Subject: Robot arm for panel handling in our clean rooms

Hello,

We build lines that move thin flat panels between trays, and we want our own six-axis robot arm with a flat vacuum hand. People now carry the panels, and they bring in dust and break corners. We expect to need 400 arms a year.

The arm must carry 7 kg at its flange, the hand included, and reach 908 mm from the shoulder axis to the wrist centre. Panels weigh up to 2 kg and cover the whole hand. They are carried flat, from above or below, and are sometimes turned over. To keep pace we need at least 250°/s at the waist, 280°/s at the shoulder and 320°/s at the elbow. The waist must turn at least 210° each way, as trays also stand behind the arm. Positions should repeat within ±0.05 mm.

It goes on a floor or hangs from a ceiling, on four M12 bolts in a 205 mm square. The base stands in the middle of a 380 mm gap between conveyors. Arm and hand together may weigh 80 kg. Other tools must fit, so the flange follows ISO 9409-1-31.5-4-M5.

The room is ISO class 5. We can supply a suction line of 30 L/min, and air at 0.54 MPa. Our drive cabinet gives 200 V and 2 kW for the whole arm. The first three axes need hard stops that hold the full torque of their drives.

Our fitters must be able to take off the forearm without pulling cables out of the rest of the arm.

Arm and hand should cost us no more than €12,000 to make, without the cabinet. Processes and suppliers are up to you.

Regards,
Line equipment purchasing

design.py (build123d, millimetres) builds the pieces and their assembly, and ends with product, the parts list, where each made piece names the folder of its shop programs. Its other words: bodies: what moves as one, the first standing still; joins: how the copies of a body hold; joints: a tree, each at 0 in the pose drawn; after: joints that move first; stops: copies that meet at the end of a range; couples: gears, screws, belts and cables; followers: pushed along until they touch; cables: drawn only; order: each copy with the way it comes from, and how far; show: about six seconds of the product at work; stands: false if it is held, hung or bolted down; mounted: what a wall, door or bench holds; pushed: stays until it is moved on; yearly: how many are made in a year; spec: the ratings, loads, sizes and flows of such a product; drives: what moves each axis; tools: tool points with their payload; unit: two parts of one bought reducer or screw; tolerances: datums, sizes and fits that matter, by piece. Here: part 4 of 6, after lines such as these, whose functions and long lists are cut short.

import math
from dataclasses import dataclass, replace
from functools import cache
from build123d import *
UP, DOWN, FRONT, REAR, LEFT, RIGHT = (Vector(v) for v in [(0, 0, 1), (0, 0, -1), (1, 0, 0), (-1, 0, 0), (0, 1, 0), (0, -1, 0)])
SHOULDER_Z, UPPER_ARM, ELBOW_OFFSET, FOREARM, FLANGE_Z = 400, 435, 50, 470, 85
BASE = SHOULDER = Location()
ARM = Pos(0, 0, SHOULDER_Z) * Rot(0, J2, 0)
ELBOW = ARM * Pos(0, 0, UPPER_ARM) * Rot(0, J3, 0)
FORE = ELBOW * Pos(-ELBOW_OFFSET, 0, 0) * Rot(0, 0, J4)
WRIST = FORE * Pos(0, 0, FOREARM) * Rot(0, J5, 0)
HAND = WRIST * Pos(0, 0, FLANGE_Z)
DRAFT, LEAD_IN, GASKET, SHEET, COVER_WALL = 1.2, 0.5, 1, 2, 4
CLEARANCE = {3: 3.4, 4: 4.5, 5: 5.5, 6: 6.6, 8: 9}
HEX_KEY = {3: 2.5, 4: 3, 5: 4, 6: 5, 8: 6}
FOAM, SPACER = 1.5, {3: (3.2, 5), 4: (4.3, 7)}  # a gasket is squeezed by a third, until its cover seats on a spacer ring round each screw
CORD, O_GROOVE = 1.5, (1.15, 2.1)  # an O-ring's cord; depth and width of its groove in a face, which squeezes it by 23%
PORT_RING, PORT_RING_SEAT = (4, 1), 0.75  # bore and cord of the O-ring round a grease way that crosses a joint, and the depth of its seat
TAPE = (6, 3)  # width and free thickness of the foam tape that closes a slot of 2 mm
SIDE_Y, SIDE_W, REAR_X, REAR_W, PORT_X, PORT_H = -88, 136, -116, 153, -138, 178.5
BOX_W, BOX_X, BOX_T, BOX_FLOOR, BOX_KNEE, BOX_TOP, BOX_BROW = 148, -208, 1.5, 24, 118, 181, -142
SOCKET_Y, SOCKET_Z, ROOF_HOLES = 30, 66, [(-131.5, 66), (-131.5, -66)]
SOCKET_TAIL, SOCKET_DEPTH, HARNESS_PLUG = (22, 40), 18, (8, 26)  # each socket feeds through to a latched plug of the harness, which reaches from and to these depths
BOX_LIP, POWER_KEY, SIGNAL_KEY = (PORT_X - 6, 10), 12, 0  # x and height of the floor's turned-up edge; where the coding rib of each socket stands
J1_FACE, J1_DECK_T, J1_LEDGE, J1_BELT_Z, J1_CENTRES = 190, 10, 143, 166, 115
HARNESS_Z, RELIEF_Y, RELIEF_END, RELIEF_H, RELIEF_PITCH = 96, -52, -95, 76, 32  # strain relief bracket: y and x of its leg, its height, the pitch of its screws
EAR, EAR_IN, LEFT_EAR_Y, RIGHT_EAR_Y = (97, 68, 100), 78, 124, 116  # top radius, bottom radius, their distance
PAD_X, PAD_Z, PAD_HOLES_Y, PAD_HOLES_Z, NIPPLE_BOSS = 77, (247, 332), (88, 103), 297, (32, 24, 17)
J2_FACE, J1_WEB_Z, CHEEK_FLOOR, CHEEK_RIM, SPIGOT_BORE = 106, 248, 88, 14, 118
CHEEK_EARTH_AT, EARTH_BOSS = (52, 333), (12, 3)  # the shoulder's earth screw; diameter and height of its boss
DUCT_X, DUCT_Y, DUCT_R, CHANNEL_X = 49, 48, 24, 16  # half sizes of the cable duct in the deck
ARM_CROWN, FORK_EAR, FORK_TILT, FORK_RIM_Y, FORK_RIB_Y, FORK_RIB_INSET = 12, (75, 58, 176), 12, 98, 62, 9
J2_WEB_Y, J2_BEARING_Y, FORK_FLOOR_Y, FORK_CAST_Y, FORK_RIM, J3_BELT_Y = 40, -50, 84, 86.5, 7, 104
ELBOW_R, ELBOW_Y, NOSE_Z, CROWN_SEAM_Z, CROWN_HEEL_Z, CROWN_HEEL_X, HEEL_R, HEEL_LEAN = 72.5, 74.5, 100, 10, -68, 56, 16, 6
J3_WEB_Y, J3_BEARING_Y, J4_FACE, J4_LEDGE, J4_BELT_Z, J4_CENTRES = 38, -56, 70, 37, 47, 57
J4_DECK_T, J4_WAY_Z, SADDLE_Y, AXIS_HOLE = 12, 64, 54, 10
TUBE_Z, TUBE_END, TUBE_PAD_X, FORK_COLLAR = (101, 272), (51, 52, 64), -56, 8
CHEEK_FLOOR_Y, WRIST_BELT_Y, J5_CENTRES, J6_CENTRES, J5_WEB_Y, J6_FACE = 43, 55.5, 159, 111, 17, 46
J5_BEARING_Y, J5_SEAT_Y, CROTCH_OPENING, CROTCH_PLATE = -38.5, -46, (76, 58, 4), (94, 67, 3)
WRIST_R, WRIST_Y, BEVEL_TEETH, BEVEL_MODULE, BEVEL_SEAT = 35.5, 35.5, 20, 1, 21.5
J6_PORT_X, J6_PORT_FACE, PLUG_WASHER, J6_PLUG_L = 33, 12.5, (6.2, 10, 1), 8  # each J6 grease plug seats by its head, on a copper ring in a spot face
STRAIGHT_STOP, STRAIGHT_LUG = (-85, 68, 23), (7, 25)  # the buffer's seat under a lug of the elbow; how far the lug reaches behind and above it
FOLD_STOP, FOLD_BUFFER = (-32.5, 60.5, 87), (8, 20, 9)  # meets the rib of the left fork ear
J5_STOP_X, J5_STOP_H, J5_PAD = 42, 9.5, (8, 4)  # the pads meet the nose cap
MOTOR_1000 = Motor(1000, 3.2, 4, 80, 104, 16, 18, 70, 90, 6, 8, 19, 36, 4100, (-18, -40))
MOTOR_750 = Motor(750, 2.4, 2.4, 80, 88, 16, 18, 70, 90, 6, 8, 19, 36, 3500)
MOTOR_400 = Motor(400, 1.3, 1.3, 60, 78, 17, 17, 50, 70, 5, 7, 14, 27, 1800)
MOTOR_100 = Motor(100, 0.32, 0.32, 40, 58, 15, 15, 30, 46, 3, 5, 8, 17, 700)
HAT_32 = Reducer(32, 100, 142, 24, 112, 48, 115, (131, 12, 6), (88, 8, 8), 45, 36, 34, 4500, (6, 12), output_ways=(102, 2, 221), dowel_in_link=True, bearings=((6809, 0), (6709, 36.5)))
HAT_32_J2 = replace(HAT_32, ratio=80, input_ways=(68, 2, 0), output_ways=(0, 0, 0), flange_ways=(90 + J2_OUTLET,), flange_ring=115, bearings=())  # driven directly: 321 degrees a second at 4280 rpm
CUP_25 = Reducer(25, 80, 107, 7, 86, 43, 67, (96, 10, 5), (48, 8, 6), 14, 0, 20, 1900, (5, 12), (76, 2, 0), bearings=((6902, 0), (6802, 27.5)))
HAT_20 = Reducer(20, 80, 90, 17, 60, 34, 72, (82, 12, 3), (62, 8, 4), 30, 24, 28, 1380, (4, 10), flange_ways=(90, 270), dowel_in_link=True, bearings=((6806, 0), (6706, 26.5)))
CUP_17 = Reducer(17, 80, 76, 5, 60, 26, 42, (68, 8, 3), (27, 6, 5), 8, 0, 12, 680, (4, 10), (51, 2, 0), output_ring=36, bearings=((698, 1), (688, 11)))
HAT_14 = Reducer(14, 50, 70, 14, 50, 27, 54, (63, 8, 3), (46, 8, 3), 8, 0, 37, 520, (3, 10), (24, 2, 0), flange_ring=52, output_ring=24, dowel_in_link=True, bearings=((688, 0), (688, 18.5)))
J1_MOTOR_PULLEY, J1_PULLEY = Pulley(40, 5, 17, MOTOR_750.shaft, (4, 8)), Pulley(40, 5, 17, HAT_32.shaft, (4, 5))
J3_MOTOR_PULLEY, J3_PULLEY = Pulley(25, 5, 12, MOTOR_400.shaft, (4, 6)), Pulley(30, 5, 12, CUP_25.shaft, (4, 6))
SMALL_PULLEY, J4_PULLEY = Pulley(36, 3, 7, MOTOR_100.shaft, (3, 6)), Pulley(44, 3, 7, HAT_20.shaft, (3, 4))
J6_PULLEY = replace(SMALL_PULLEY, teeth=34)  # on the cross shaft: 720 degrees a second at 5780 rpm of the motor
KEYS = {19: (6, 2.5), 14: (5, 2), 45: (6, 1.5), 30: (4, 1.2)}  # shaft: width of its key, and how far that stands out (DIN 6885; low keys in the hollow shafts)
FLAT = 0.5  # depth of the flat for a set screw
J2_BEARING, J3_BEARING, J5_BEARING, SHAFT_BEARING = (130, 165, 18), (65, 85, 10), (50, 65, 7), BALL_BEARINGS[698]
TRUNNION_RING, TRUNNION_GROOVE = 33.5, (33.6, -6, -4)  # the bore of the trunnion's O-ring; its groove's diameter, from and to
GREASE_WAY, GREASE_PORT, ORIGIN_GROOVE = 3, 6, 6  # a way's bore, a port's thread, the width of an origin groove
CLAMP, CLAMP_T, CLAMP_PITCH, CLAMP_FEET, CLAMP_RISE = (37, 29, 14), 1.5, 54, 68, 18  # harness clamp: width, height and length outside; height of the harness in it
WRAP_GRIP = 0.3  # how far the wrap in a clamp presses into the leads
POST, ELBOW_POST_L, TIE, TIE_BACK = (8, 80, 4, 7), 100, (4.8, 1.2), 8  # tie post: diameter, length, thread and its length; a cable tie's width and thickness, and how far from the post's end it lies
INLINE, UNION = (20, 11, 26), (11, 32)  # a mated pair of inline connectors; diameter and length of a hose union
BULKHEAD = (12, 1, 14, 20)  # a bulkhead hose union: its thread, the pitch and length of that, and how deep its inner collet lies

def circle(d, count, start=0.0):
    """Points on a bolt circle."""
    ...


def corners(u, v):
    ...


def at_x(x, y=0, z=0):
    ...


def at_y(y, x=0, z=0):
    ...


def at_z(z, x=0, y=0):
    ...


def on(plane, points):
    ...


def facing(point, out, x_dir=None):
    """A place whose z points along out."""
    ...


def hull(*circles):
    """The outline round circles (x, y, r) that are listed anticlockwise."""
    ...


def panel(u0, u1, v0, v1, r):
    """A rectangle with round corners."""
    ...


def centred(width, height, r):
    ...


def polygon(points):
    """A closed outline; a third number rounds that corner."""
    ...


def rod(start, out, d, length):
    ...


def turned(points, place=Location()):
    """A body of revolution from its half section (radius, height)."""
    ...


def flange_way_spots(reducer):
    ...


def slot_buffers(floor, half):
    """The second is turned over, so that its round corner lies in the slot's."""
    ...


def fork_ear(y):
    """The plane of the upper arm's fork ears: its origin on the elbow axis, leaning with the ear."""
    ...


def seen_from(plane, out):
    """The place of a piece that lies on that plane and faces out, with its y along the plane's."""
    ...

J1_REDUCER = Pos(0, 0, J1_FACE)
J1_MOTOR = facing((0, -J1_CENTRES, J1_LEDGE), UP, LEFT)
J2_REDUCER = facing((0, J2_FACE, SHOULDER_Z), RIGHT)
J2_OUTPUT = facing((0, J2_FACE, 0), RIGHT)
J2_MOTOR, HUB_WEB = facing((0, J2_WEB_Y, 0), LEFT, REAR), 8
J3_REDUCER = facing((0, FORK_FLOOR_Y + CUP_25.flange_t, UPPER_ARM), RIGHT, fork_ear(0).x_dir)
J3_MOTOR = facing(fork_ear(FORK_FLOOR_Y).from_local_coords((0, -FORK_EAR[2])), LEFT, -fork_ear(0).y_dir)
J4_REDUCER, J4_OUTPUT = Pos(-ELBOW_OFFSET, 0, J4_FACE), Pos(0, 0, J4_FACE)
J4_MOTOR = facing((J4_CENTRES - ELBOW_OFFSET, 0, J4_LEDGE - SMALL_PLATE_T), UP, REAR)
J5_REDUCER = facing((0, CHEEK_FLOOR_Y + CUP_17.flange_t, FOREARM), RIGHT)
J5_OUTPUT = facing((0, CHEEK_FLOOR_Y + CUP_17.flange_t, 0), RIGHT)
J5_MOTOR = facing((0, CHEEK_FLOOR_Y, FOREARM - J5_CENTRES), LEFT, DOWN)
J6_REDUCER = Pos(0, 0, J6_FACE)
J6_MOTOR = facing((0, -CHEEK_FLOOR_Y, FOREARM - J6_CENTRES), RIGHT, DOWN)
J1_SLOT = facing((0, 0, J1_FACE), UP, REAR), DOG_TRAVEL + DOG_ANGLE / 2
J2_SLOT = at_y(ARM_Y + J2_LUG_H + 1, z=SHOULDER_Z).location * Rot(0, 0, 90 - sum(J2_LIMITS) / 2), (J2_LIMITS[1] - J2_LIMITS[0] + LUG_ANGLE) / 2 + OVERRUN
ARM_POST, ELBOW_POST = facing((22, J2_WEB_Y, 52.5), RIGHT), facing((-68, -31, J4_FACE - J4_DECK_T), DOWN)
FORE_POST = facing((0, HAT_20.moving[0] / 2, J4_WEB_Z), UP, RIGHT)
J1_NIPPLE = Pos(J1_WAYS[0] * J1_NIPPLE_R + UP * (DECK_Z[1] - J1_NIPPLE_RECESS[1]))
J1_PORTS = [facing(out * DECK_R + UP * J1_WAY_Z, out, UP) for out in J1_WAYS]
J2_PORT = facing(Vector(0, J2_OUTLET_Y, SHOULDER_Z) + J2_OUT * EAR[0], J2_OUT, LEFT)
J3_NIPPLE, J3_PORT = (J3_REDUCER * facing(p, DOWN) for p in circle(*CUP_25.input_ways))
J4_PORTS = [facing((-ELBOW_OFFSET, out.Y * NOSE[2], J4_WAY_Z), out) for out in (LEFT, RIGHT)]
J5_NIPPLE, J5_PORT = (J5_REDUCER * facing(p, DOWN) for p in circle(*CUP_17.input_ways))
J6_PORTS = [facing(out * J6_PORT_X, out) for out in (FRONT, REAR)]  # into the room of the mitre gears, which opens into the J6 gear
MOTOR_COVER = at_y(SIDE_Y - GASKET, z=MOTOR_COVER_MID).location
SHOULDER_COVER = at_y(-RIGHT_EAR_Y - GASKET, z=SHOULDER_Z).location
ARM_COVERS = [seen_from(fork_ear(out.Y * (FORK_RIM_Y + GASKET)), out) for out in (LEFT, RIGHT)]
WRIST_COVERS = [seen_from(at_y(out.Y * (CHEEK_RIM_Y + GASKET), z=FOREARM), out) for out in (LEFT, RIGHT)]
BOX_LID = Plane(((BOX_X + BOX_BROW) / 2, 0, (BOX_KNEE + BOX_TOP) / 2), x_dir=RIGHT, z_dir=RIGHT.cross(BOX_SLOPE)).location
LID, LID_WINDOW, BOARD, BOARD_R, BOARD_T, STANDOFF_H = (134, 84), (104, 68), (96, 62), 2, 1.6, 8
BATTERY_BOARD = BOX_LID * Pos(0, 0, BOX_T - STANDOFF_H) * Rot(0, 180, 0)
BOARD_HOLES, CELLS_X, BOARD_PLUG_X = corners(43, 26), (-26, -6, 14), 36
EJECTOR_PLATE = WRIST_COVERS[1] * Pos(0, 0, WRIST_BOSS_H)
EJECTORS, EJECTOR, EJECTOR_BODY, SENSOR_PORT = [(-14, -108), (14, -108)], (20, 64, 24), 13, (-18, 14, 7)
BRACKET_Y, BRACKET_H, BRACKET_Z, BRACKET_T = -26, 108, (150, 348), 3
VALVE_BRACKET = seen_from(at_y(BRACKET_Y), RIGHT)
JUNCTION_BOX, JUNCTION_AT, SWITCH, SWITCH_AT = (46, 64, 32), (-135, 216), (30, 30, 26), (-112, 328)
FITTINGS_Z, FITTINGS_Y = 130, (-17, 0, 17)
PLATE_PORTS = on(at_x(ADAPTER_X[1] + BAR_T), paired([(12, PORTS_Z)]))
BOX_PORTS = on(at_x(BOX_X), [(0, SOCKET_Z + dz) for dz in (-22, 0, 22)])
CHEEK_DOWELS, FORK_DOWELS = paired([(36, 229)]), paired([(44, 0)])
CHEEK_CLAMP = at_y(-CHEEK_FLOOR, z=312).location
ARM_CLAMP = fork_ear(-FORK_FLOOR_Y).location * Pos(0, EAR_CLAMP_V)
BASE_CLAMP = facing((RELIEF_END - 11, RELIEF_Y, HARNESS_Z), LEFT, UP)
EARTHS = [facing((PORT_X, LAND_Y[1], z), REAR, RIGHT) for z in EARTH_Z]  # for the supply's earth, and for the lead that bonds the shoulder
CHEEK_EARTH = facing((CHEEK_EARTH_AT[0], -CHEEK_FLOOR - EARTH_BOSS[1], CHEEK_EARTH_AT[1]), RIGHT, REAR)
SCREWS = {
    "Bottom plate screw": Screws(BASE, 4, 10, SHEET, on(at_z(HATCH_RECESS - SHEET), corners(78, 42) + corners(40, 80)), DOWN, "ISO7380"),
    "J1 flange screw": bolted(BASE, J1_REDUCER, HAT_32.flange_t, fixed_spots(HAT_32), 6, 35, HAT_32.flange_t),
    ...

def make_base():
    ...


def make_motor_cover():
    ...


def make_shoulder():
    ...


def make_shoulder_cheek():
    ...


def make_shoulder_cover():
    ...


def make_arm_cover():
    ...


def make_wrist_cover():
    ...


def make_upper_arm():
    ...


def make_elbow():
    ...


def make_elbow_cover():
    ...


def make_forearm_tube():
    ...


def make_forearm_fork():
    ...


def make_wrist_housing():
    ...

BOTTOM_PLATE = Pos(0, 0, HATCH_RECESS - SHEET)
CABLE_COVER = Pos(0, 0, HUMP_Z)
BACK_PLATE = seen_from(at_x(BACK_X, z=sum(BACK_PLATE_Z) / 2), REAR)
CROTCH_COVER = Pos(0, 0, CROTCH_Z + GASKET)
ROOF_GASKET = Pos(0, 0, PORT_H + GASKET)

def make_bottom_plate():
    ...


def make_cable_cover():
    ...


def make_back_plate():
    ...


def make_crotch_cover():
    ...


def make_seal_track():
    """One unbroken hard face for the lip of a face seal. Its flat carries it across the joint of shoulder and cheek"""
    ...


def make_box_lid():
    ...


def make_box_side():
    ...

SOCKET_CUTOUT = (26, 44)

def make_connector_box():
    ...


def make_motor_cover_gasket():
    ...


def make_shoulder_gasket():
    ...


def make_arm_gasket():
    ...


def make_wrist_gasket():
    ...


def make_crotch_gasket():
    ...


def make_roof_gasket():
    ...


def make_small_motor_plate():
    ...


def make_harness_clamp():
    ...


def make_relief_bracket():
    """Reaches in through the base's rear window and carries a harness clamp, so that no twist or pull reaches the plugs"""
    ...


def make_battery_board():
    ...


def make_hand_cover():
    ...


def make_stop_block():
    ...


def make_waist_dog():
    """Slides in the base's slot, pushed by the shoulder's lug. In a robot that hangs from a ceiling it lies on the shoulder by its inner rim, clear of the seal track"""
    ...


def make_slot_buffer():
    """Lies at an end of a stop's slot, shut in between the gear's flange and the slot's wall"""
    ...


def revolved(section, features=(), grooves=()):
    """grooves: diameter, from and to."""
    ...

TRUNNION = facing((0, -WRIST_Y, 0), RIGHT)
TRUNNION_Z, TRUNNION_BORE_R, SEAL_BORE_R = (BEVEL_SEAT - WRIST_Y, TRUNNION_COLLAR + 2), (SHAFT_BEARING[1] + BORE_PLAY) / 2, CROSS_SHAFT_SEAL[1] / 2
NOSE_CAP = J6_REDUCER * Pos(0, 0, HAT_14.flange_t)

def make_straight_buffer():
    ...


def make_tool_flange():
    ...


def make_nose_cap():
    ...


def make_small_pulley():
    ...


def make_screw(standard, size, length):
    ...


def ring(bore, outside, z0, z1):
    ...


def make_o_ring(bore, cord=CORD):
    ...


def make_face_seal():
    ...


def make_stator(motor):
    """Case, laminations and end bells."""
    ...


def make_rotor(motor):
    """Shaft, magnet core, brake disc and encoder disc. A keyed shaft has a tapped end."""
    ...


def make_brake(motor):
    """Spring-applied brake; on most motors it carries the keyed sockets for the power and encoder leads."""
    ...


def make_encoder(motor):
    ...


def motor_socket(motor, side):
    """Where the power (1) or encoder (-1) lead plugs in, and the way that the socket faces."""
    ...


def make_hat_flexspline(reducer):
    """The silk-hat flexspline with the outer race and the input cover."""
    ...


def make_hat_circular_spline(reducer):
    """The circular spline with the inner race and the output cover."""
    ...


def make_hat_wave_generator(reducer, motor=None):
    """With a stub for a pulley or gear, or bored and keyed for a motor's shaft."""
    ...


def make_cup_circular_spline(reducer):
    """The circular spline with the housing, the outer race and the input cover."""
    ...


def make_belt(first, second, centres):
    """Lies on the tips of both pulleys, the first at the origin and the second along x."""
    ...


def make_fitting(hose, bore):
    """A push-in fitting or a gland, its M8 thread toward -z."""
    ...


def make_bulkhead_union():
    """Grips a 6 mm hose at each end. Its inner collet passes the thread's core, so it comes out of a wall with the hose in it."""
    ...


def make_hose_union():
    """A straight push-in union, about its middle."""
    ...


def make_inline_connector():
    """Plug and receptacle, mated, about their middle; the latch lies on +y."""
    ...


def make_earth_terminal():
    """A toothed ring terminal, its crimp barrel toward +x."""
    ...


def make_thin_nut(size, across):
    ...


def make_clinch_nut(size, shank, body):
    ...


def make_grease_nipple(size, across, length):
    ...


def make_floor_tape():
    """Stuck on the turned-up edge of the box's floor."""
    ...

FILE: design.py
def make_saddle_tape():
    """Stuck round the elbow's barrel, under the edge of its cover, from land to land."""
    r = ELBOW_R + (ELBOW_Y - SADDLE_Y) * math.tan(math.radians(DRAFT))
    with BuildPart() as tape:
        with BuildSketch(Plane.XZ):
            add(polygon([(-2 * r, CROWN_SEAM_Z), (-2 * r, -2 * r), (2 * r, -2 * r), (2 * r, CROWN_HEEL_Z), (0, CROWN_HEEL_Z), (0, CROWN_SEAM_Z)]))
            Circle(r + TAPE[1], mode=Mode.INTERSECT)
            Circle(r, mode=Mode.SUBTRACT)
        extrude(amount=TAPE[0] / 2, both=True)
    return tape.part


def make_tie_post(length):
    d, _, size, stud = POST
    with BuildPart() as post:
        add(revolved([(0, -stud), (size / 2, -stud), (size / 2, 0), (d / 2, 0), (d / 2, length, LEAD_IN), (0, length)]))
        with BuildSketch(Plane.XY.offset(length)):
            RegularPolygon(HEX_KEY[size] / 2, 6, major_radius=False)
        extrude(amount=-size, mode=Mode.SUBTRACT)
    return post.part


def make_cable_tie(*leads, first=POST[0]):
    """Drawn tight round a tie post or a hose, at the origin, and the outermost leads (x, y, radius) beside it, which are listed anticlockwise."""
    width, t = TIE
    loop = lambda over: hull(*((u, v, r + over) for u, v, r in ((0, 0, first / 2), *leads)))
    with BuildPart() as tie:
        extrude(loop(t) - loop(0), amount=width / 2, both=True)
        head = Solid.make_box(4, width + 2, width + 2, Plane((-first / 2 - 4.5, -width / 2 - 1, -width / 2 - 1)))
        add(head.rotate(Axis.Z, math.degrees(math.atan2(sum(v for _, v, _ in leads), sum(u for u, _, _ in leads)))))
    return tie.part


def make_harness_wrap(names):
    """Sponge rubber, wound tight round these leads until it fills a clamp, which then squeezes it."""
    u, v, r = zip(*((*FLAT_BUNDLE[name], LEADS[name][0] / 2) for name in names))
    half, low, high = max(abs(a) + b for a, b in zip(u, r)), CLAMP_RISE - max(a + b for a, b in zip(v, r)), CLAMP_RISE - min(a - b for a, b in zip(v, r))
    with BuildPart() as wrap:
        with BuildSketch(Plane.XZ):
            add(panel(CLAMP_T - CLAMP[0] / 2, CLAMP[0] / 2 - CLAMP_T, 0, CLAMP[1] - CLAMP_T + 1, 3))
            add(panel(WRAP_GRIP - half, half - WRAP_GRIP, low + WRAP_GRIP, high - WRAP_GRIP, 2), mode=Mode.SUBTRACT)
        extrude(amount=CLAMP[2] / 2 + 2, both=True)
    return wrap.part


def coding_rib(v, play=0.0):
    """Stands elsewhere in each socket, so that neither takes the other's plug."""
    wall = SOCKET_CUTOUT[0] / 2 - 2
    return Solid.extrude(at_z(6) * panel(wall - 3 - play, wall + 1, v - 2 - play, v + 2 + play, 0.5), UP * 12)


def latch_barbs(length=SOCKET_CUTOUT[1]):
    """The lugs of a socket, over which the plug's latches snap."""
    v = length / 2
    return [Solid.extrude(at_x(-6) * polygon([(side * (v - 1), 11), (side * (v + 0.6), 11), (side * (v + 0.6), 12), (side * (v - 1), 17)]), FRONT * 12) for side in (1, -1)]


def socket_tail(key, play):
    """The inner end of a socket, with its own lugs and coding."""
    with BuildPart() as tail:
        extrude(centred(*SOCKET_TAIL, 2), amount=SOCKET_DEPTH)
        add(latch_barbs(SOCKET_TAIL[1]))
        add(coding_rib(key, play), mode=Mode.SUBTRACT)
    return tail.part.mirror(Plane.XY)


def make_socket(key):
    """A rectangular metal socket, its mouth toward +z."""
    with BuildPart() as socket:
        extrude(centred(40, 64, 3), amount=3)
        extrude(at_z(-5) * centred(*SOCKET_CUTOUT, 2), amount=SOCKET_DEPTH + 5)
        extrude(at_z(6) * centred(SOCKET_CUTOUT[0] - 4, SOCKET_CUTOUT[1] - 4, 1), amount=12, mode=Mode.SUBTRACT)
        add([*latch_barbs(), coding_rib(key), socket_tail(key, 0.2)])
        with Locations(corners(16, 28)):
            Hole(CLEARANCE[3] / 2, 4)
    return socket.part


def make_harness_plug(key):
    """Ends the arm's harness, and latches on a socket's tail."""
    with BuildPart() as plug:
        extrude(at_z(-HARNESS_PLUG[0]) * centred(*SOCKET_CUTOUT, 2), amount=HARNESS_PLUG[0] - HARNESS_PLUG[1])
        add(socket_tail(key, 0), mode=Mode.SUBTRACT)
    return plug.part


def make_plug(key):
    """The hooded plug of a machine cable, with its latches, its gland and the start of the cable."""
    with BuildPart() as plug:
        extrude(at_z(7) * centred(42, 50, 3), amount=42)
        extrude(at_z(49) * centred(46, 54, 3), amount=9)
        extrude(at_z(58) * centred(42, 48, 4), amount=24, taper=6)
        extrude(at_z(82) * centred(32, 36, 4), amount=10)
        for side in (1, -1):
            extrude(at_z(24) * panel(-12, 12, side * 26.5 - 2, side * 26.5 + 2, 1), amount=44)
        add(turned([(0, 92), (11, 92), (11, 98), (14, 98), (14, 110), (10, 112), (10, 118), (0, 118)]))
        extrude(at_z(7) * centred(*SOCKET_CUTOUT, 2), amount=11, mode=Mode.SUBTRACT)
        add(latch_barbs(), mode=Mode.SUBTRACT)
        extrude(at_z(6) * centred(SOCKET_CUTOUT[0] - 4.2, SOCKET_CUTOUT[1] - 4.2, 1), amount=13)
        add(coding_rib(key, 0.2), mode=Mode.SUBTRACT)
    return plug.part


def make_cell_holder():
    """Holds an AA cell along y."""
    with BuildPart() as holder:
        extrude(centred(17, 57, 1), amount=12)
        add(rod((0, -25.25, 9), LEFT, 14.5, 50.5), mode=Mode.SUBTRACT)
    return holder.part


def make_junction_box():
    with BuildPart() as box:
        extrude(centred(*JUNCTION_BOX[:2], 4), amount=JUNCTION_BOX[2])
        fillet(box.edges().group_by(Axis.Z)[-1], 1.5)
        add(rod((0, -JUNCTION_BOX[1] / 2 - 10, 16), LEFT, 14, JUNCTION_BOX[1] + 20))
        extrude(at_z(JUNCTION_BOX[2] - 4) * (centred(*JUNCTION_BOX[:2], 4) - centred(JUNCTION_BOX[0] - 1, JUNCTION_BOX[1] - 1, 3.5)), amount=0.5, mode=Mode.SUBTRACT)
        add([rod((u, v, JUNCTION_BOX[2]), DOWN, 5, 1.5) for u, v in corners(17, 26)] + [rod((0, v, 0), UP, 4, 8) for v in (22, -22)], mode=Mode.SUBTRACT)
    return box.part


def make_vacuum_switch():
    with BuildPart() as switch:
        extrude(centred(*SWITCH[:2], 2), amount=SWITCH[2])
        extrude(at_z(SWITCH[2] - 1) * panel(-11, 11, -2, 11, 1), amount=1, mode=Mode.SUBTRACT)
        add([rod((u, -8, SWITCH[2]), UP, 5, 1) for u in (-8, 0, 8)])
        add(rod((0, 0, SWITCH[2] / 2), LEFT, 8, SWITCH[1] / 2 + 8))  # its push-in port
        add([rod((u, u, 0), UP, 3, 9) for u in (10, -10)], mode=Mode.SUBTRACT)
    return switch.part


def make_ejector(sensing=False):
    """A vacuum ejector with its solenoid valve, its silencer and two push-in ports; a third port feeds the vacuum switch."""
    with BuildPart() as ejector:
        extrude(centred(*EJECTOR[:2], 2), amount=EJECTOR_BODY)
        extrude(at_z(EJECTOR_BODY) * panel(-9, 9, -20, 2, 2), amount=EJECTOR[2] - EJECTOR_BODY)
        extrude(at_z(EJECTOR_BODY) * panel(-8, 8, 4, 20, 3), amount=EJECTOR[2] - EJECTOR_BODY - 3)
        if sensing:
            add(rod(SENSOR_PORT, FRONT, 8, 10))
        add(rod((0, -EJECTOR[1] / 2 - 10, 7), LEFT, 11, EJECTOR[1] + 20))
        add([rod((0, v, 0), UP, CLEARANCE[3], EJECTOR_BODY) for v in (25, -25)], mode=Mode.SUBTRACT)
    return ejector.part


# ---------------------------------------------------------------- places of the turning pieces, in the product's frame

def wheel_at(place, z, pulley, flipped):
    """A pulley whose teeth are centred on z of a shaft's frame; flipped turns its flange to the far side."""
    return place * Pos(0, 0, z) * Rot(180 * flipped, 0, 0) * Pos(0, 0, -pulley.width / 2)


CROSS_SHAFT = WRIST * facing((0, 0, 0), RIGHT, UP.rotate(Axis.Y, 180 / BEVEL_TEETH))
BEVEL_GEARS = [CROSS_SHAFT, WRIST]
PULLEYS = {
    "J1 motor": (J1_MOTOR_PULLEY, wheel_at(J1_MOTOR, J1_BELT_Z - J1_MOTOR.position.Z, J1_MOTOR_PULLEY, False)),
    "J1": (J1_PULLEY, wheel_at(J1_REDUCER, J1_BELT_Z - J1_FACE, J1_PULLEY, True)),
    "J3 motor": (J3_MOTOR_PULLEY, wheel_at(ARM * J3_MOTOR, J3_BELT_Y - FORK_FLOOR_Y, J3_MOTOR_PULLEY, True)),
    "J3": (J3_PULLEY, wheel_at(ARM * J3_REDUCER, J3_REDUCER.position.Y - J3_BELT_Y, J3_PULLEY, True)),
    "J4 motor": (SMALL_PULLEY, wheel_at(ELBOW * J4_MOTOR, J4_BELT_Z - J4_MOTOR.position.Z, SMALL_PULLEY, False)),
    "J4": (J4_PULLEY, wheel_at(ELBOW * J4_REDUCER, J4_BELT_Z - J4_FACE, J4_PULLEY, True)),
    "J5 motor": (SMALL_PULLEY, wheel_at(FORE * J5_MOTOR, WRIST_BELT_Y - CHEEK_FLOOR_Y, SMALL_PULLEY, True)),
    "J5": (SMALL_PULLEY, wheel_at(FORE * J5_REDUCER, J5_REDUCER.position.Y - WRIST_BELT_Y, SMALL_PULLEY, True)),
    "J6 motor": (SMALL_PULLEY, wheel_at(FORE * J6_MOTOR, WRIST_BELT_Y - CHEEK_FLOOR_Y, SMALL_PULLEY, True)),
    "J6": (J6_PULLEY, wheel_at(CROSS_SHAFT, WRIST_BELT_Y, J6_PULLEY, False)),
}
MOTORS = {  # motor, its case, its rotor
    "J1": (MOTOR_750, J1_MOTOR, J1_MOTOR), "J2": (MOTOR_1000, ARM * J2_MOTOR, ARM * J2_MOTOR), "J3": (MOTOR_400, ARM * J3_MOTOR, ARM * J3_MOTOR),
    "J4": (MOTOR_100, ELBOW * facing(J4_MOTOR.position, UP, RIGHT), ELBOW * J4_MOTOR),  # its sockets lie under the elbow cover
    "J5": (MOTOR_100, FORE * facing(J5_MOTOR.position, LEFT, FRONT), FORE * J5_MOTOR),  # its sockets face the hand cover
    "J6": (MOTOR_100, FORE * facing(J6_MOTOR.position, RIGHT, FRONT), FORE * J6_MOTOR),  # its sockets lie under the crotch cover
}
REDUCERS = {"J1": HAT_32, "J2": HAT_32_J2, "J3": CUP_25, "J4": HAT_20, "J5": CUP_17, "J6": HAT_14}
SOCKETS = [seen_from(at_x(BOX_X, y, SOCKET_Z), REAR) for y in (SOCKET_Y, -SOCKET_Y)]
CELL_HOLDERS = [BATTERY_BOARD * Pos(x, 0, BOARD_T) for x in CELLS_X]


def way(place, direction):
    """A direction of a place's frame, in the product's."""
    plane = Plane(place)
    return plane.x_dir * direction.X + plane.y_dir * direction.Y + plane.z_dir * direction.Z


def spot(place, *point):
    return (place * Pos(*point)).position


def set_screw_place(name):
    pulley, place = PULLEYS[name]
    tip = pulley.bore / 2 - (0 if pulley.bore in KEYS else FLAT)
    return place * facing((tip + pulley.set_screw[1], 0, pulley.width / 2), FRONT)


def set_screw(name):
    return set_screw_place(name) * make_screw("ISO4026", *PULLEYS[name][0].set_screw)


def o_ring(name):
    bore, place = O_RINGS[name]
    return place * make_o_ring(bore)


def belt(axis):
    (first, here), (second, there) = PULLEYS[axis + " motor"], PULLEYS[axis]
    a, b = spot(here, 0, 0, first.width / 2), spot(there, 0, 0, second.width / 2)
    return Plane(a, x_dir=b - a, z_dir=way(here, UP)).location * make_belt(first, second, (b - a).length)


def behind(name, depth):
    """The places behind a group of screws, facing away from their heads."""
    screws = SCREWS[name]
    return [screws.link * facing(p - screws.out * depth, -screws.out) for p in screws.spots]


def spacers(*names):
    """The places of the spacer rings under these cover screws."""
    return [place for name in names for place in behind(name, SCREWS[name].grip - GASKET)]


J2_SUPPORT = ARM * facing((0, J2_BEARING_Y, 0), RIGHT)
J3_SUPPORT = ELBOW * facing((0, J3_BEARING_Y, 0), RIGHT)

J5_SUPPORT = FORE * facing((0, J5_BEARING_Y, FOREARM), RIGHT)
SHAFT_BEARINGS = [WRIST * TRUNNION * Pos(0, 0, z) for z in (TRUNNION_Z[0], TRUNNION_Z[1] - SHAFT_BEARING[2])]
GREASE_PLUGS = {"J1": J1_PORTS, "J2": [J2_PORT], "J3": [ARM * J3_PORT], "J4": [ELBOW * p for p in J4_PORTS], "J5": [FORE * J5_PORT]}
SMALL_NIPPLES = {"J1": J1_NIPPLE, "J3": ARM * J3_NIPPLE, "J5": FORE * J5_NIPPLE}
PORT_RINGS = {
    "J1": [J1_REDUCER * Pos(u, v, HAT_32.length - PORT_RING_SEAT / 2) for u, v in circle(*HAT_32.output_ways)],
    "J2": [J2_REDUCER * Pos(u, v, PORT_RING_SEAT / 2) for u, v in flange_way_spots(HAT_32_J2)],
    "J4": [ELBOW * J4_REDUCER * Pos(u, v, PORT_RING_SEAT / 2) for u, v in flange_way_spots(HAT_20)],
}
O_RINGS = {  # bore and place
    "J2 flange O-ring": (HAT_32_J2.flange_ring, J2_REDUCER * Pos(0, 0, O_GROOVE[0] / 2)),
    "J5 output O-ring": (CUP_17.output_ring, WRIST * J5_OUTPUT * Pos(0, 0, CUP_17.length - O_GROOVE[0] / 2)),
    "J6 flange O-ring": (HAT_14.flange_ring, WRIST * J6_REDUCER * Pos(0, 0, O_GROOVE[0] / 2)),
    "J6 output O-ring": (HAT_14.output_ring, WRIST * J6_REDUCER * Pos(0, 0, HAT_14.length - O_GROOVE[0] / 2)),
    "Trunnion O-ring": (TRUNNION_RING, WRIST * TRUNNION * Pos(0, 0, sum(TRUNNION_GROOVE[1:]) / 2)),
}
POSTS = {"Tie post-1": (ARM * ARM_POST, POST[1]), "Elbow tie post-1": (ELBOW * ELBOW_POST, ELBOW_POST_L), "Tie post-2": (FORE * FORE_POST, POST[1])}
ARM_TIE, ELBOW_TIE, FORE_TIE = (post * Pos(0, 0, length - TIE_BACK) for post, length in POSTS.values())
TUBE_PORTS = [FORE * facing((TUBE_PAD_X, y, FITTINGS_Z), REAR) for y in FITTINGS_Y]
EJECTOR_PLACES = [FORE * EJECTOR_PLATE * Pos(u, v, BRACKET_T) for u, v in EJECTORS]
JUNCTION, VACUUM_SWITCH = FORE * VALVE_BRACKET * Pos(*JUNCTION_AT), FORE * VALVE_BRACKET * Pos(*SWITCH_AT)


# ---------------------------------------------------------------- harness
# The main harness runs from two plugs in the connector box to two connectors and two hose unions under the elbow cover; the forearm's harness goes on from there.
# It is held by a clamp each in the base, the cheek and the right fork ear, and at a post each in the upper arm, the elbow and the forearm.
# Between these it lies free, in loops that keep its twist under 360 degrees a metre: round the room of the base for J1, through the sleeve for J3,
# and round the J4 motor and back along the forearm for J4. At J2 all leads, those of its own motor too, lie in a bow under the shoulder cover.

POWER, ENCODER, HOSE = "black rubber", "dark grey rubber", "blue plastic"
LEADS = {  # diameter and finish; all are robot cables and hoses that are rated for torsion
    "J1 power": (7.5, POWER), "J2 power": (7.5, POWER), "J3 power": (6.5, POWER), "J4 power": (5, POWER), "J5 power": (5, POWER), "J6 power": (5, POWER),
    **{f"{axis} encoder": (4.5, ENCODER) for axis in MOTORS}, "hand": (4, "grey rubber"), "hose 1": (6, HOSE), "hose 2": (6, HOSE), "earth": (3.5, "green rubber"),
}
ROWS = {-3: ["J4 power", "hose 1", "J5 power", "hose 2", "J4 encoder"], 3: ["J3 power", "J5 encoder", "hand", "J6 power", "J6 encoder", "J3 encoder"], 9.5: ["J2 encoder", "J2 power", "earth"]}
WAIST_R, ELBOW_BUNDLE_R, WRIST_BUNDLE_R = 12.8, 9.8, 8.2


def side_by_side(names, v):
    sizes = [LEADS[name][0] for name in names]
    return {name: (sum(sizes[:k]) + (sizes[k] - sum(sizes)) / 2, v) for k, name in enumerate(names)}


def laid_round(names, radius, start):
    """Leads along the inside of a circle, anticlockwise from an angle, with equal gaps."""
    halves = [LEADS[name][0] / 2 for name in names]
    spans = [2 * math.asin(half / (radius - half)) for half in halves]
    gap = (math.tau - sum(spans)) / len(names)
    angles = [math.radians(start) + sum(spans[:k]) + spans[k] / 2 + k * gap for k in range(len(names))]
    return {name: ((radius - half) * math.cos(a), (radius - half) * math.sin(a)) for name, half, a in zip(names, halves, angles)}


FLAT_BUNDLE = {name: place for v, names in ROWS.items() for name, place in side_by_side(names, v).items()}
WAIST_BUNDLE = {**laid_round([*ROWS[-3], "J3 encoder", *ROWS[9.5][::-1], "J3 power"], WAIST_R, 185), **laid_round(["J5 encoder", "J6 power", "J6 encoder", "hand"], 5.6, 160)}
HUB_BUNDLE = {**FLAT_BUNDLE, "J2 power": (-18.5, 2.5), "J2 encoder": (-24.5, 3)}
BOW_BUNDLE = {name: (1.3 * u - 24, v) for name, (u, v) in HUB_BUNDLE.items()}  # the slack, which lies to the rear
ELBOW_BUNDLE = {"hand": (0, 0), **laid_round([*ROWS[-3], "J6 encoder", "J6 power", "J5 encoder"], ELBOW_BUNDLE_R, 160)}
WRIST_BUNDLE = {"hand": (0, 0), **laid_round(["hose 1", "J5 power", "J5 encoder", "J6 encoder", "J6 power", "hose 2"], WRIST_BUNDLE_R, 0)}

# The break at the elbow lies beside its post, inside the tie; the J4 leads pass it unbroken
BREAK_U, BREAK_V, UNION_U = (POST[0] + INLINE[0]) / 2, INLINE[1] / 2, (POST[0] + UNION[0]) / 2 + INLINE[0]
INLINE_PLACES = [ELBOW_TIE * Pos(BREAK_U, 0) * Rot(0, 0, angle) * Pos(0, BREAK_V) for angle in (0, 180)]
AT_BREAK = {
    "J5 power": (BREAK_U + 4, BREAK_V), "J6 power": (BREAK_U - 4, BREAK_V), "J5 encoder": (BREAK_U + 6, -BREAK_V), "hand": (BREAK_U, -BREAK_V), "J6 encoder": (BREAK_U - 6, -BREAK_V),
    "hose 1": (UNION_U, -BREAK_V), "hose 2": (UNION_U, BREAK_V), "J4 power": (UNION_U + 7.5, -2.5), "J4 encoder": (UNION_U + 7.5, 2.5),
}
UNION_PLACES = [ELBOW_TIE * Pos(AT_BREAK[hose]) for hose in ("hose 1", "hose 2")]
HOSE_RUN = Vector(122, -33, 0), Vector(62, -19, 14)  # behind the hand, its two hoses run side by side through a tie
HOSE_TIE = facing(sum(HOSE_RUN, Vector()) / 2, HOSE_RUN[1] - HOSE_RUN[0], UP.cross(HOSE_RUN[0] - HOSE_RUN[1]))
DUCT_Z, CHEEK_RUN_Y, J2_RUN, EAR_RUN_Y = 260.5, -CHEEK_FLOOR - CLAMP_RISE, 47.5, -FORK_FLOOR_Y - CLAMP_RISE
BASE_RUN_Y, FORE_RUN_Y = RELIEF_Y + 10.75, FORE_POST.position.Y - POST[0] / 2 - WRIST_BUNDLE_R
ARM_TIED = [(HUB_BUNDLE[name][0] - ARM_POST.position.X, J2_RUN - HUB_BUNDLE[name][1] - ARM_POST.position.Z, LEADS[name][0] / 2) for name in ("J4 power", "J2 encoder", "J2 power", "J3 power", "J3 encoder")]
ELBOW_TIED = [(POST[0] / 2 + 1, 1 - INLINE[1], 1), (*AT_BREAK["hose 1"], UNION[0] / 2), *((*AT_BREAK[name], LEADS[name][0] / 2) for name in ("J4 power", "J4 encoder")),
              (*AT_BREAK["hose 2"], UNION[0] / 2), (POST[0] / 2 + 1, INLINE[1] - 1, 1)]


@dataclass
class Corner:
    """A corner of a harness: how its leads lie there, the way across them where that is set, and the radius of a wide bend."""
    body: str
    link: Location
    point: tuple
    bundle: dict
    across: Vector = None
    bend: float = 0


MAIN_HARNESS = {
    "box": Corner("base", BASE, (PORT_X, BASE_RUN_Y, HARNESS_Z), FLAT_BUNDLE, DOWN),
    "base clamp": Corner("base", BASE, (-80, BASE_RUN_Y, HARNESS_Z), FLAT_BUNDLE, DOWN),
    "loop, right": Corner("base", BASE, (-30, -58, 94), WAIST_BUNDLE, DOWN, 60),
    "loop, front right": Corner("base", BASE, (68, -58, 86), WAIST_BUNDLE, DOWN, 55),
    "loop, front left": Corner("base", BASE, (68, 78, 66), WAIST_BUNDLE, DOWN, 58),
    "loop, rear left": Corner("base", BASE, (-80, 52, 46), WAIST_BUNDLE, DOWN, 33),
    "loop, rear": Corner("base", BASE, (-80, -18, 38), WAIST_BUNDLE, DOWN, 33),
    "under the waist": Corner("base", BASE, (0, 0, 38), WAIST_BUNDLE, DOWN, 36),
    "over the waist": Corner("shoulder", SHOULDER, (0, 0, DUCT_Z), WAIST_BUNDLE, FRONT),
    "channel": Corner("shoulder", SHOULDER, (0, -6 - DUCT_Y, DUCT_Z), FLAT_BUNDLE, FRONT),
    "cheek": Corner("shoulder", SHOULDER, (0, CHEEK_RUN_Y, DUCT_Z - 4), FLAT_BUNDLE, FRONT),
    "cheek clamp": Corner("shoulder", SHOULDER, (0, CHEEK_RUN_Y, CHEEK_EARTH_AT[1]), FLAT_BUNDLE, FRONT),
    "bow": Corner("upper arm", ARM, (0, CHEEK_RUN_Y - 8, -8), BOW_BUNDLE, FRONT),
    "bush": Corner("upper arm", ARM, (0, CHEEK_RUN_Y - 8, J2_RUN), HUB_BUNDLE, FRONT),
    "hub": Corner("upper arm", ARM, (0, 2, J2_RUN), HUB_BUNDLE, FRONT),
    "trunk": Corner("upper arm", ARM, (-26, -42, 150), FLAT_BUNDLE, FRONT),
    "J3 motor": Corner("upper arm", ARM, fork_ear(-50).from_local_coords((0, -FORK_EAR[2])), FLAT_BUNDLE, FRONT),
    "ear": Corner("upper arm", ARM, fork_ear(EAR_RUN_Y).from_local_coords((0, -FORK_EAR[2])), FLAT_BUNDLE, fork_ear(0).x_dir),
    "sleeve": Corner("upper arm", ARM, (0, EAR_RUN_Y, UPPER_ARM), FLAT_BUNDLE, fork_ear(0).x_dir),
    "elbow": Corner("elbow", ELBOW, (8, -38, 6), ELBOW_BUNDLE),
}
FOREARM_HARNESS = {
    "heel": Corner("elbow", ELBOW, (16, -17, -82), WRIST_BUNDLE, DOWN, 25),
    "crown, left": Corner("elbow", ELBOW, (-8, 39, -80), WRIST_BUNDLE, bend=25),
    "crown, rear": Corner("elbow", ELBOW, (-70, 18, -52), WRIST_BUNDLE, bend=30),
    "nose": Corner("elbow", ELBOW, (-62, 6, 0), WRIST_BUNDLE, bend=40),
    "under J4": Corner("elbow", ELBOW, (-ELBOW_OFFSET, 0, 28), WRIST_BUNDLE, bend=30),
    "over J4": Corner("forearm", FORE, (0, 0, 124), WRIST_BUNDLE, bend=30),
    "tube": Corner("forearm", FORE, (12, -30, 172), WRIST_BUNDLE, bend=40),
    "turn, right": Corner("forearm", FORE, (8, -32, 248), WRIST_BUNDLE, bend=25),
    "turn, left": Corner("forearm", FORE, (0, FORE_RUN_Y, 248), WRIST_BUNDLE, bend=25),
    "forearm post": Corner("forearm", FORE, (0, FORE_RUN_Y, 160), WRIST_BUNDLE),
}


def along(corners, name, first_way, last=None):
    """The corners (body, point, radius) of one lead in a harness, as far as the corner named last; in a wide bend the leads lie concentric."""
    points = [spot(corner.link, corner.point) for corner in corners.values()]
    ways = [first_way, *((b - a).normalized() for a, b in zip(points, points[1:]))]
    out, across = [], None
    for (key, corner), here, a, b in zip(corners.items(), points, ways, ways[1:] + ways[-1:]):
        across = across if corner.across is None else a.cross(way(corner.link, corner.across)).cross(a).normalized()
        (u, v), mitre = corner.bundle[name], (a + b).normalized()
        offset = across * u + a.cross(across) * v
        inward = offset.dot(a.cross(b).cross(a).normalized()) if corner.bend else 0
        out.append((corner.body, here + offset - a * (offset.dot(mitre) / a.dot(mitre)), corner.bend - inward))
        across -= mitre * (2 * across.dot(mitre))
        if key == last:
            break
    return out


def cable(d, finish, route, loose=False):
    """A cable along corners (body, point and, if wider, radius), each rounded to more than three diameters; one that hangs free sweeps from corner to corner."""
    points = [corner[1] for corner in route]
    ways = [(b - a).normalized() for a, b in zip(points, points[1:])]
    through = [(route[0][0], points[0], ways[0])]
    for before, (body, p, *bend), after, a, b in zip(points, route[1:], points[2:], ways, ways[1:]):
        run = max(max([3.1 * d, *bend]) * math.tan(math.radians(a.get_angle(b)) / 2), 2)
        if loose:
            run = max(run, 0.46 * min((p - before).length, (after - p).length))
        through += [(body, p - a * run, a), (body, p + b * run, b)]
    through.append((route[-1][0], points[-1], ways[-1]))
    return {"d": d, "finish": finish, "through": [[body, list(p), list(w)] for body, p, w in through]}


def route(body, place, *points):
    return [(body, spot(place, p)) for p in points]


def from_socket(side, row, column=0):
    """Leaves the harness plug behind the power (1) or signal (-1) socket."""
    y, z = side * SOCKET_Y + 6 * column, SOCKET_Z + 7 * row
    return route("base", BASE, (BOX_X + HARNESS_PLUG[1], y, z), (BOX_X + HARNESS_PLUG[1] + 19, y, z))


def into_motor(axis, body, side, run):
    motor, place, _ = MOTORS[axis]
    socket, out = motor_socket(motor, side)
    return route(body, place, socket + out * run, socket)


def from_box(name, last=None):
    return along(MAIN_HARNESS, name, FRONT, last)


def at_break(name, *heights):
    return route("elbow", ELBOW_TIE, *((*AT_BREAK[name], z) for z in heights))


def broken_lead(name, start, end):
    """The two lengths of a lead or hose that is coupled at the elbow."""
    half = (UNION[1] if name.startswith("hose") else INLINE[2]) / 2
    first = start + from_box(name) + at_break(name, -40, -half)
    second = at_break(name, half, 35) + along(FOREARM_HARNESS, name, way(ELBOW, FRONT)) + end
    return [cable(*LEADS[name], first), cable(*LEADS[name], second)]


def harness():
    def to_port(k, depth):
        return route("forearm", TUBE_PORTS[k], (0, 0, -depth - 20), (0, 0, -depth))

    leads = []
    for side, kind in ((1, "power"), (-1, "encoder")):
        j1, j2, j3, j4, j5, j6 = (f"{axis} {kind}" for axis in MOTORS)
        j1_socket = spot(J1_MOTOR, motor_socket(MOTOR_750, side)[0])
        j2_turn = (HUB_BUNDLE[j2][0], 8 * side - 12, J2_RUN - HUB_BUNDLE[j2][1])
        j5_z, j6_z = J5_MOTOR.position.Z - 8 * side, J6_MOTOR.position.Z + 8 * side
        leads += [
            cable(*LEADS[j1], from_socket(side, -2) + route("base", BASE, (-110, 4 * side - 44, j1_socket.Z)) + into_motor("J1", "base", side, 31 + 4 * side)),
            cable(*LEADS[j2], from_socket(side, 2, -1) + from_box(j2, "bush") + route("upper arm", ARM, j2_turn) + into_motor("J2", "upper arm", side, 30)),
            cable(*LEADS[j3], from_socket(side, -1, 1) + from_box(j3, "hub") + into_motor("J3", "upper arm", side, 70)),
            cable(*LEADS[j4], from_socket(side, 1, 1) + from_box(j4) + at_break(j4, -40, 32) + route("elbow", ELBOW, (7 + 8 * side, -38, -66)) + into_motor("J4", "elbow", side, 18)),
            *broken_lead(j5, from_socket(side, 0, 1), route("forearm", FORE, (37, 18 + 3 * side, 158), (22 + 3 * side, 8, 278), (37, 14, j5_z)) + into_motor("J5", "forearm", side, 17)),
            *broken_lead(j6, from_socket(side, 0, -1), route("forearm", FORE, (37, 6 + 3 * side, 158), (26, 3 * side - 3, 262), (26, 3 * side - 3, 326), (37, 3 * side - 17, j6_z)) + into_motor("J6", "forearm", side, 17)),
        ]
    for port, k, hose in ((BOX_PORTS[0], 0, "hose 1"), (BOX_PORTS[1], 2, "hose 2")):
        ejector, plate = EJECTOR_PLACES[k // 2], PLATE_PORTS[k // 2]
        x = EJECTORS[k // 2][0]
        leads += [
            *broken_lead(hose, route("base", BASE, port + FRONT * BULKHEAD[3], port + FRONT * (BULKHEAD[3] + 20)), to_port(k, BULKHEAD[3])),
            cable(6, "white plastic", route("forearm", TUBE_PORTS[k], (0, 0, 17), (0, 0, 44 + 4 * k)) + route("forearm", FORE, (-88 + 4 * k, -56 - k, FITTINGS_Z + 8), (-72, -52 - 4 * k, 250))
                  + route("forearm", ejector, (0, -EJECTOR[1] / 2 - 32, 7), (0, -EJECTOR[1] / 2 - 10, 7))),
            cable(6, "white plastic", route("forearm", ejector, (0, EJECTOR[1] / 2 + 10, 7), (0, EJECTOR[1] / 2 + 37 - x / 3, 7))
                  + route("forearm", FORE, (64 - x / 3, -72, 427 - x / 3), (66, -40 - x / 3, 366), (86, -2 - x / 2, 398), (76 - x / 4, -20 - x / 3, 476), (24, -26 - x / 3, 548), (-50, -34 - x / 3, 580))
                  + route("flange", HAND, *(p + Plane(HOSE_TIE).x_dir * 6 * (k == 0) for p in HOSE_RUN), (plate.X + 11, plate.Y, 70), plate + (11, 0, -20)), True),
        ]
    gland, barrel = JUNCTION_BOX[1] / 2 + 10, (16, 0, 2.5)
    return leads + [
        *broken_lead("hand", from_socket(-1, 1, -1), to_port(1, 10)),
        cable(*LEADS["hand"], route("forearm", TUBE_PORTS[1], (0, 0, 17), (0, 0, 79)) + route("forearm", JUNCTION, (0, FITTINGS_Z - JUNCTION_AT[1], 16), (0, -gland, 16))),
        cable(3, "red rubber", route("forearm", JUNCTION, (0, gland, 16), (0, gland + 20, 16)) + route("forearm", VACUUM_SWITCH, (0, -30, 13), (0, -SWITCH[1] / 2, 13))),
        *(cable(1.6, finish, route("forearm", JUNCTION, (3, gland, 16 + u), (3, gland + 15, 16 + u), (60 + u, gland + 25, 62)) + route("forearm", place, (u, -45, 21), (u, -20, 21)), True)
          for place in EJECTOR_PLACES for finish, u in (("red rubber", 1), ("black rubber", -1))),
        cable(4, "white plastic", route("forearm", EJECTOR_PLACES[0], SENSOR_PORT, Vector(SENSOR_PORT) + REAR * 35) + route("forearm", VACUUM_SWITCH, (0, 56, SWITCH[2] / 2), (0, SWITCH[1] / 2 + 8, SWITCH[2] / 2)), True),
        cable(*LEADS["earth"], from_socket(1, 2, 1) + route("base", EARTHS[0], (38, 0, 2.5), barrel)),
        cable(*LEADS["earth"], route("base", EARTHS[1], barrel, (30, 0, 2.5), (60, 0, 16)) + from_box("earth", "cheek clamp") + route("shoulder", CHEEK_EARTH, (24, 0, 2.5), barrel)),
        cable(2, "red rubber", route("base", BATTERY_BOARD, (BOARD_PLUG_X, 0, BOARD_T), (BOARD_PLUG_X, 0, 30)) + from_socket(-1, 2, 1)[::-1]),
    ]


if __name__ == "__main__":
    small_pulley, small_plate, box_side, arm_cover, arm_gasket = make_small_pulley(), make_small_motor_plate(), make_box_side(), make_arm_cover(), make_arm_gasket()
    wrist_cover, wrist_gasket, face_seal, seal_track = make_wrist_cover(), make_wrist_gasket(), make_face_seal(), make_seal_track()
    saddle_tape, tie_post, clamp, main_wrap = make_saddle_tape(), make_tie_post(POST[1]), make_harness_clamp(), make_harness_wrap(FLAT_BUNDLE)
    slot_buffer, earth_terminal, port_ring, hose_union = make_slot_buffer(), make_earth_terminal(), make_o_ring(*PORT_RING), make_hose_union()
    holder, cell, air_fitting, union_nut = make_cell_holder(), rod((0, 0, 0), UP, 14.5, 50.5), make_bulkhead_union(), make_thin_nut(BULKHEAD[0], 17)
    lid_nut, socket_nut = make_clinch_nut(4, 5.4, 7.9), make_clinch_nut(3, 4.2, 6.3)
    assembly = Compound(children=[
        BASE * make_base(),  # Base-1
        BOTTOM_PLATE * make_bottom_plate(),  # Bottom plate-1
        MOTOR_COVER * make_motor_cover(),  # Motor cover-1
        MOTOR_COVER * make_motor_cover_gasket(),  # Motor cover gasket-1
        *[place * ring(*SPACER[4], 0, GASKET) for place in spacers("Motor cover screw", "Shoulder cover screw", "Left arm cover screw", "Right arm cover screw", "Roof screw", "Crotch cover screw", "J5 stop bolt")],  # Cover spacer
        BASE * make_relief_bracket(),  # Relief bracket-1
        *[place * lid_nut for place in behind("Base clamp screw", CLAMP_T + SHEET)],  # Relief nut
        *[place * earth_terminal for place in (*EARTHS, CHEEK_EARTH)],  # Earth terminal
        BASE * make_connector_box(),  # Connector box-1
        *[at_y(y).location * box_side for y in (-BOX_W / 2, BOX_W / 2 + BOX_T)],  # Box side
        ROOF_GASKET * make_roof_gasket(),  # Roof gasket-1
        Pos(BOX_LIP[0], 0, BOX_FLOOR + BOX_LIP[1] - 0.5) * make_floor_tape(),  # Floor tape-1
        BOX_LID * make_box_lid(),  # Box lid-1
        *[place * lid_nut for place in behind("Lid screw", 2 * BOX_T)],  # Lid nut
        *[place * socket_nut for place in behind("Socket screw", 3 + BOX_T)],  # Socket nut
        SOCKETS[0] * make_socket(POWER_KEY),  # Power socket-1
        SOCKETS[0] * make_plug(POWER_KEY),  # Power plug-1
        SOCKETS[0] * make_harness_plug(POWER_KEY),  # Power harness plug-1
        SOCKETS[1] * make_harness_plug(SIGNAL_KEY),  # Signal harness plug-1
        SOCKETS[1] * make_socket(SIGNAL_KEY),  # Signal socket-1
        SOCKETS[1] * make_plug(SIGNAL_KEY),  # Signal plug-1
        *[facing(p, REAR) * air_fitting for p in BOX_PORTS[:2]],  # Base air fitting
        facing(BOX_PORTS[2], REAR) * make_fitting(8, 5),  # Suction fitting-1
        *[facing(p + FRONT * BOX_T, FRONT) * union_nut for p in BOX_PORTS[:2]],  # Union nut
        facing(BOX_PORTS[2] + FRONT * BOX_T, FRONT) * make_thin_nut(8, 13),  # Fitting nut-1
        *[BATTERY_BOARD * Pos(u, v, -STANDOFF_H) * ring(3, 4.2, 0, STANDOFF_H) for u, v in BOARD_HOLES],  # Board standoff
        BATTERY_BOARD * make_battery_board(),  # Battery board-1
        *[place * holder for place in CELL_HOLDERS],  # Cell holder
        *[place * facing((0, -25.25, 9), LEFT) * cell for place in CELL_HOLDERS],  # Backup cell
        SHOULDER * make_shoulder(),  # Shoulder-1
        SHOULDER * make_shoulder_cheek(),  # Shoulder cheek-1
        *[facing(p + RIGHT * 6.5, LEFT) * rod((0, 0, 0), UP, 6, 16) for p in on(at_y(-EAR_IN), CHEEK_DOWELS)],  # Cheek dowel
        SHOULDER_COVER * make_shoulder_cover(),  # Shoulder cover-1
        SHOULDER_COVER * make_shoulder_gasket(),  # Shoulder gasket-1
        CABLE_COVER * make_cable_cover(),  # Cable cover-1
        facing((0, LEFT_EAR_Y + NIPPLE_BOSS[2] - 4, SHOULDER_Z), LEFT) * make_grease_nipple(10, 11, 6),  # Grease nipple-1
        *[place * make_grease_nipple(GREASE_PORT, 7, 5) for place in SMALL_NIPPLES.values()],  # Small grease nipple
        *[place * make_screw("ISO4026", GREASE_PORT, 6) for places in GREASE_PLUGS.values() for place in places],  # Grease plug
        *[WRIST * port * ring(*PLUG_WASHER[:2], 0, PLUG_WASHER[2]) for port in J6_PORTS],  # Sealing washer
        *[WRIST * port * Pos(0, 0, PLUG_WASHER[2]) * make_screw("ISO7380", GREASE_PORT, J6_PLUG_L) for port in J6_PORTS],  # Wrist grease plug, thread lock
        *[place * port_ring for places in PORT_RINGS.values() for place in places],  # Port O-ring
        o_ring("J2 flange O-ring"),  # J2 flange O-ring-1
        o_ring("J5 output O-ring"),  # J5 output O-ring-1
        o_ring("J6 flange O-ring"),  # J6 flange O-ring-1
        o_ring("J6 output O-ring"),  # J6 output O-ring-1
        o_ring("Trunnion O-ring"),  # Trunnion O-ring-1
        J1_SLOT[0] * make_waist_dog(),  # Waist dog-1
        *[place * slot_buffer for place in slot_buffers(*J1_SLOT) + slot_buffers(*J2_SLOT)],  # Slot buffer
        ARM * make_upper_arm(),  # Upper arm-1
        ARM * BACK_PLATE * make_back_plate(),  # Back plate-1
        *[ARM * place * arm_cover for place in ARM_COVERS],  # Arm cover
        *[ARM * place * arm_gasket for place in ARM_COVERS],  # Arm gasket
        *[place * clamp for place in (BASE_CLAMP, CHEEK_CLAMP, ARM * ARM_CLAMP)],  # Harness clamp
        *[place * main_wrap for place in (BASE_CLAMP, CHEEK_CLAMP)],  # Main harness wrap
        ARM * ARM_CLAMP * make_harness_wrap(ELBOW_BUNDLE),  # Arm harness wrap-1
        *[place * tie_post for place in (ARM * ARM_POST, FORE * FORE_POST)],  # Tie post
        ELBOW * ELBOW_POST * make_tie_post(ELBOW_POST_L),  # Elbow tie post-1
        ARM_TIE * make_cable_tie(*ARM_TIED),  # Arm cable tie-1
        ELBOW_TIE * make_cable_tie(*ELBOW_TIED),  # Elbow cable tie-1
        FORE_TIE * make_cable_tie((POST[0] / 2 + WRIST_BUNDLE_R, 0, WRIST_BUNDLE_R)),  # Forearm cable tie-1
        INLINE_PLACES[0] * make_inline_connector(),  # Power inline connector-1
        INLINE_PLACES[1] * make_inline_connector(),  # Signal inline connector-1
        *[place * hose_union for place in UNION_PLACES],  # Hose union
        ARM * make_stop_block(),  # Stop block-1
        ELBOW * facing(STRAIGHT_STOP, DOWN) * make_straight_buffer(),  # Straight buffer-1
        ELBOW * facing(FOLD_STOP, LEFT) * ring(*FOLD_BUFFER[:2], 0, FOLD_BUFFER[2]),  # Fold buffer-1
        *[ELBOW * Pos(0, y, 0) * saddle_tape for y in (SADDLE_Y, -SADDLE_Y)],  # Saddle tape
        ELBOW * make_elbow(),  # Elbow-1
        ELBOW * make_elbow_cover(),  # Elbow cover-1
        FORE * make_forearm_tube(),  # Forearm tube-1
        FORE * make_forearm_fork(),  # Forearm fork-1
        *[FORE * Pos(u, v, TUBE_Z[1] - 7.5) * rod((0, 0, 0), UP, 5, 12) for u, v in FORK_DOWELS],  # Fork dowel

        FORE * CROTCH_COVER * make_crotch_cover(),  # Crotch cover-1
        FORE * CROTCH_COVER * make_crotch_gasket(),  # Crotch gasket-1
        *[FORE * Pos(p + UP * J5_STOP_H) * rod((0, 0, 0), UP, *J5_PAD) for p in SCREWS["J5 stop bolt"].spots],  # J5 stop pad
        FORE * make_hand_cover(),  # Hand cover-1
        *[FORE * place * wrist_cover for place in WRIST_COVERS],  # Wrist cover
        *[FORE * place * wrist_gasket for place in WRIST_COVERS],  # Wrist gasket
        *[place * ring(*SPACER[3], 0, GASKET) for place in spacers("Left wrist cover screw", "Right wrist cover screw")],  # Wrist spacer
        WRIST * make_wrist_housing(),  # Wrist housing-1
        WRIST * NOSE_CAP * make_nose_cap(),  # Nose cap-1
        HAND * make_tool_flange(),  # Tool flange-1
        MOTORS["J1"][1] * make_stator(MOTOR_750),  # J1 motor stator-1
        MOTORS["J1"][2] * make_rotor(MOTOR_750),  # J1 motor rotor-1
        MOTORS["J1"][1] * make_brake(MOTOR_750),  # J1 brake-1
        MOTORS["J1"][1] * make_encoder(MOTOR_750),  # J1 encoder-1
        MOTORS["J2"][1] * make_stator(MOTOR_1000),  # J2 motor stator-1
        MOTORS["J2"][2] * make_rotor(MOTOR_1000),  # J2 motor rotor-1
        MOTORS["J2"][1] * make_brake(MOTOR_1000),  # J2 brake-1
        MOTORS["J2"][1] * make_encoder(MOTOR_1000),  # J2 encoder-1
        MOTORS["J3"][1] * make_stator(MOTOR_400),  # J3 motor stator-1
        MOTORS["J3"][2] * make_rotor(MOTOR_400),  # J3 motor rotor-1
        MOTORS["J3"][1] * make_brake(MOTOR_400),  # J3 brake-1
        MOTORS["J3"][1] * make_encoder(MOTOR_400),  # J3 encoder-1
        MOTORS["J4"][1] * make_stator(MOTOR_100),  # J4 motor stator-1
        MOTORS["J4"][2] * make_rotor(MOTOR_100),  # J4 motor rotor-1
        MOTORS["J4"][1] * make_brake(MOTOR_100),  # J4 brake-1
        MOTORS["J4"][1] * make_encoder(MOTOR_100),  # J4 encoder-1
        MOTORS["J5"][1] * make_stator(MOTOR_100),  # J5 motor stator-1
        MOTORS["J5"][2] * make_rotor(MOTOR_100),  # J5 motor rotor-1
        MOTORS["J5"][1] * make_brake(MOTOR_100),  # J5 brake-1
        MOTORS["J5"][1] * make_encoder(MOTOR_100),  # J5 encoder-1
        MOTORS["J6"][1] * make_stator(MOTOR_100),  # J6 motor stator-1
        MOTORS["J6"][2] * make_rotor(MOTOR_100),  # J6 motor rotor-1
        MOTORS["J6"][1] * make_brake(MOTOR_100),  # J6 brake-1
        MOTORS["J6"][1] * make_encoder(MOTOR_100),  # J6 encoder-1
        J1_REDUCER * make_hat_flexspline(HAT_32),  # J1 flexspline-1
        J1_REDUCER * make_hat_circular_spline(HAT_32),  # J1 circular spline-1
        J1_REDUCER * make_hat_wave_generator(HAT_32),  # J1 wave generator-1
        J2_REDUCER * make_hat_flexspline(HAT_32_J2),  # J2 flexspline-1
        ARM * J2_OUTPUT * make_hat_circular_spline(HAT_32_J2),  # J2 circular spline-1
        ARM * J2_OUTPUT * Rot(0, 0, 180) * make_hat_wave_generator(HAT_32_J2, MOTOR_1000),  # J2 wave generator-1
        ARM * J3_REDUCER * make_cup_circular_spline(CUP_25),  # J3 circular spline-1
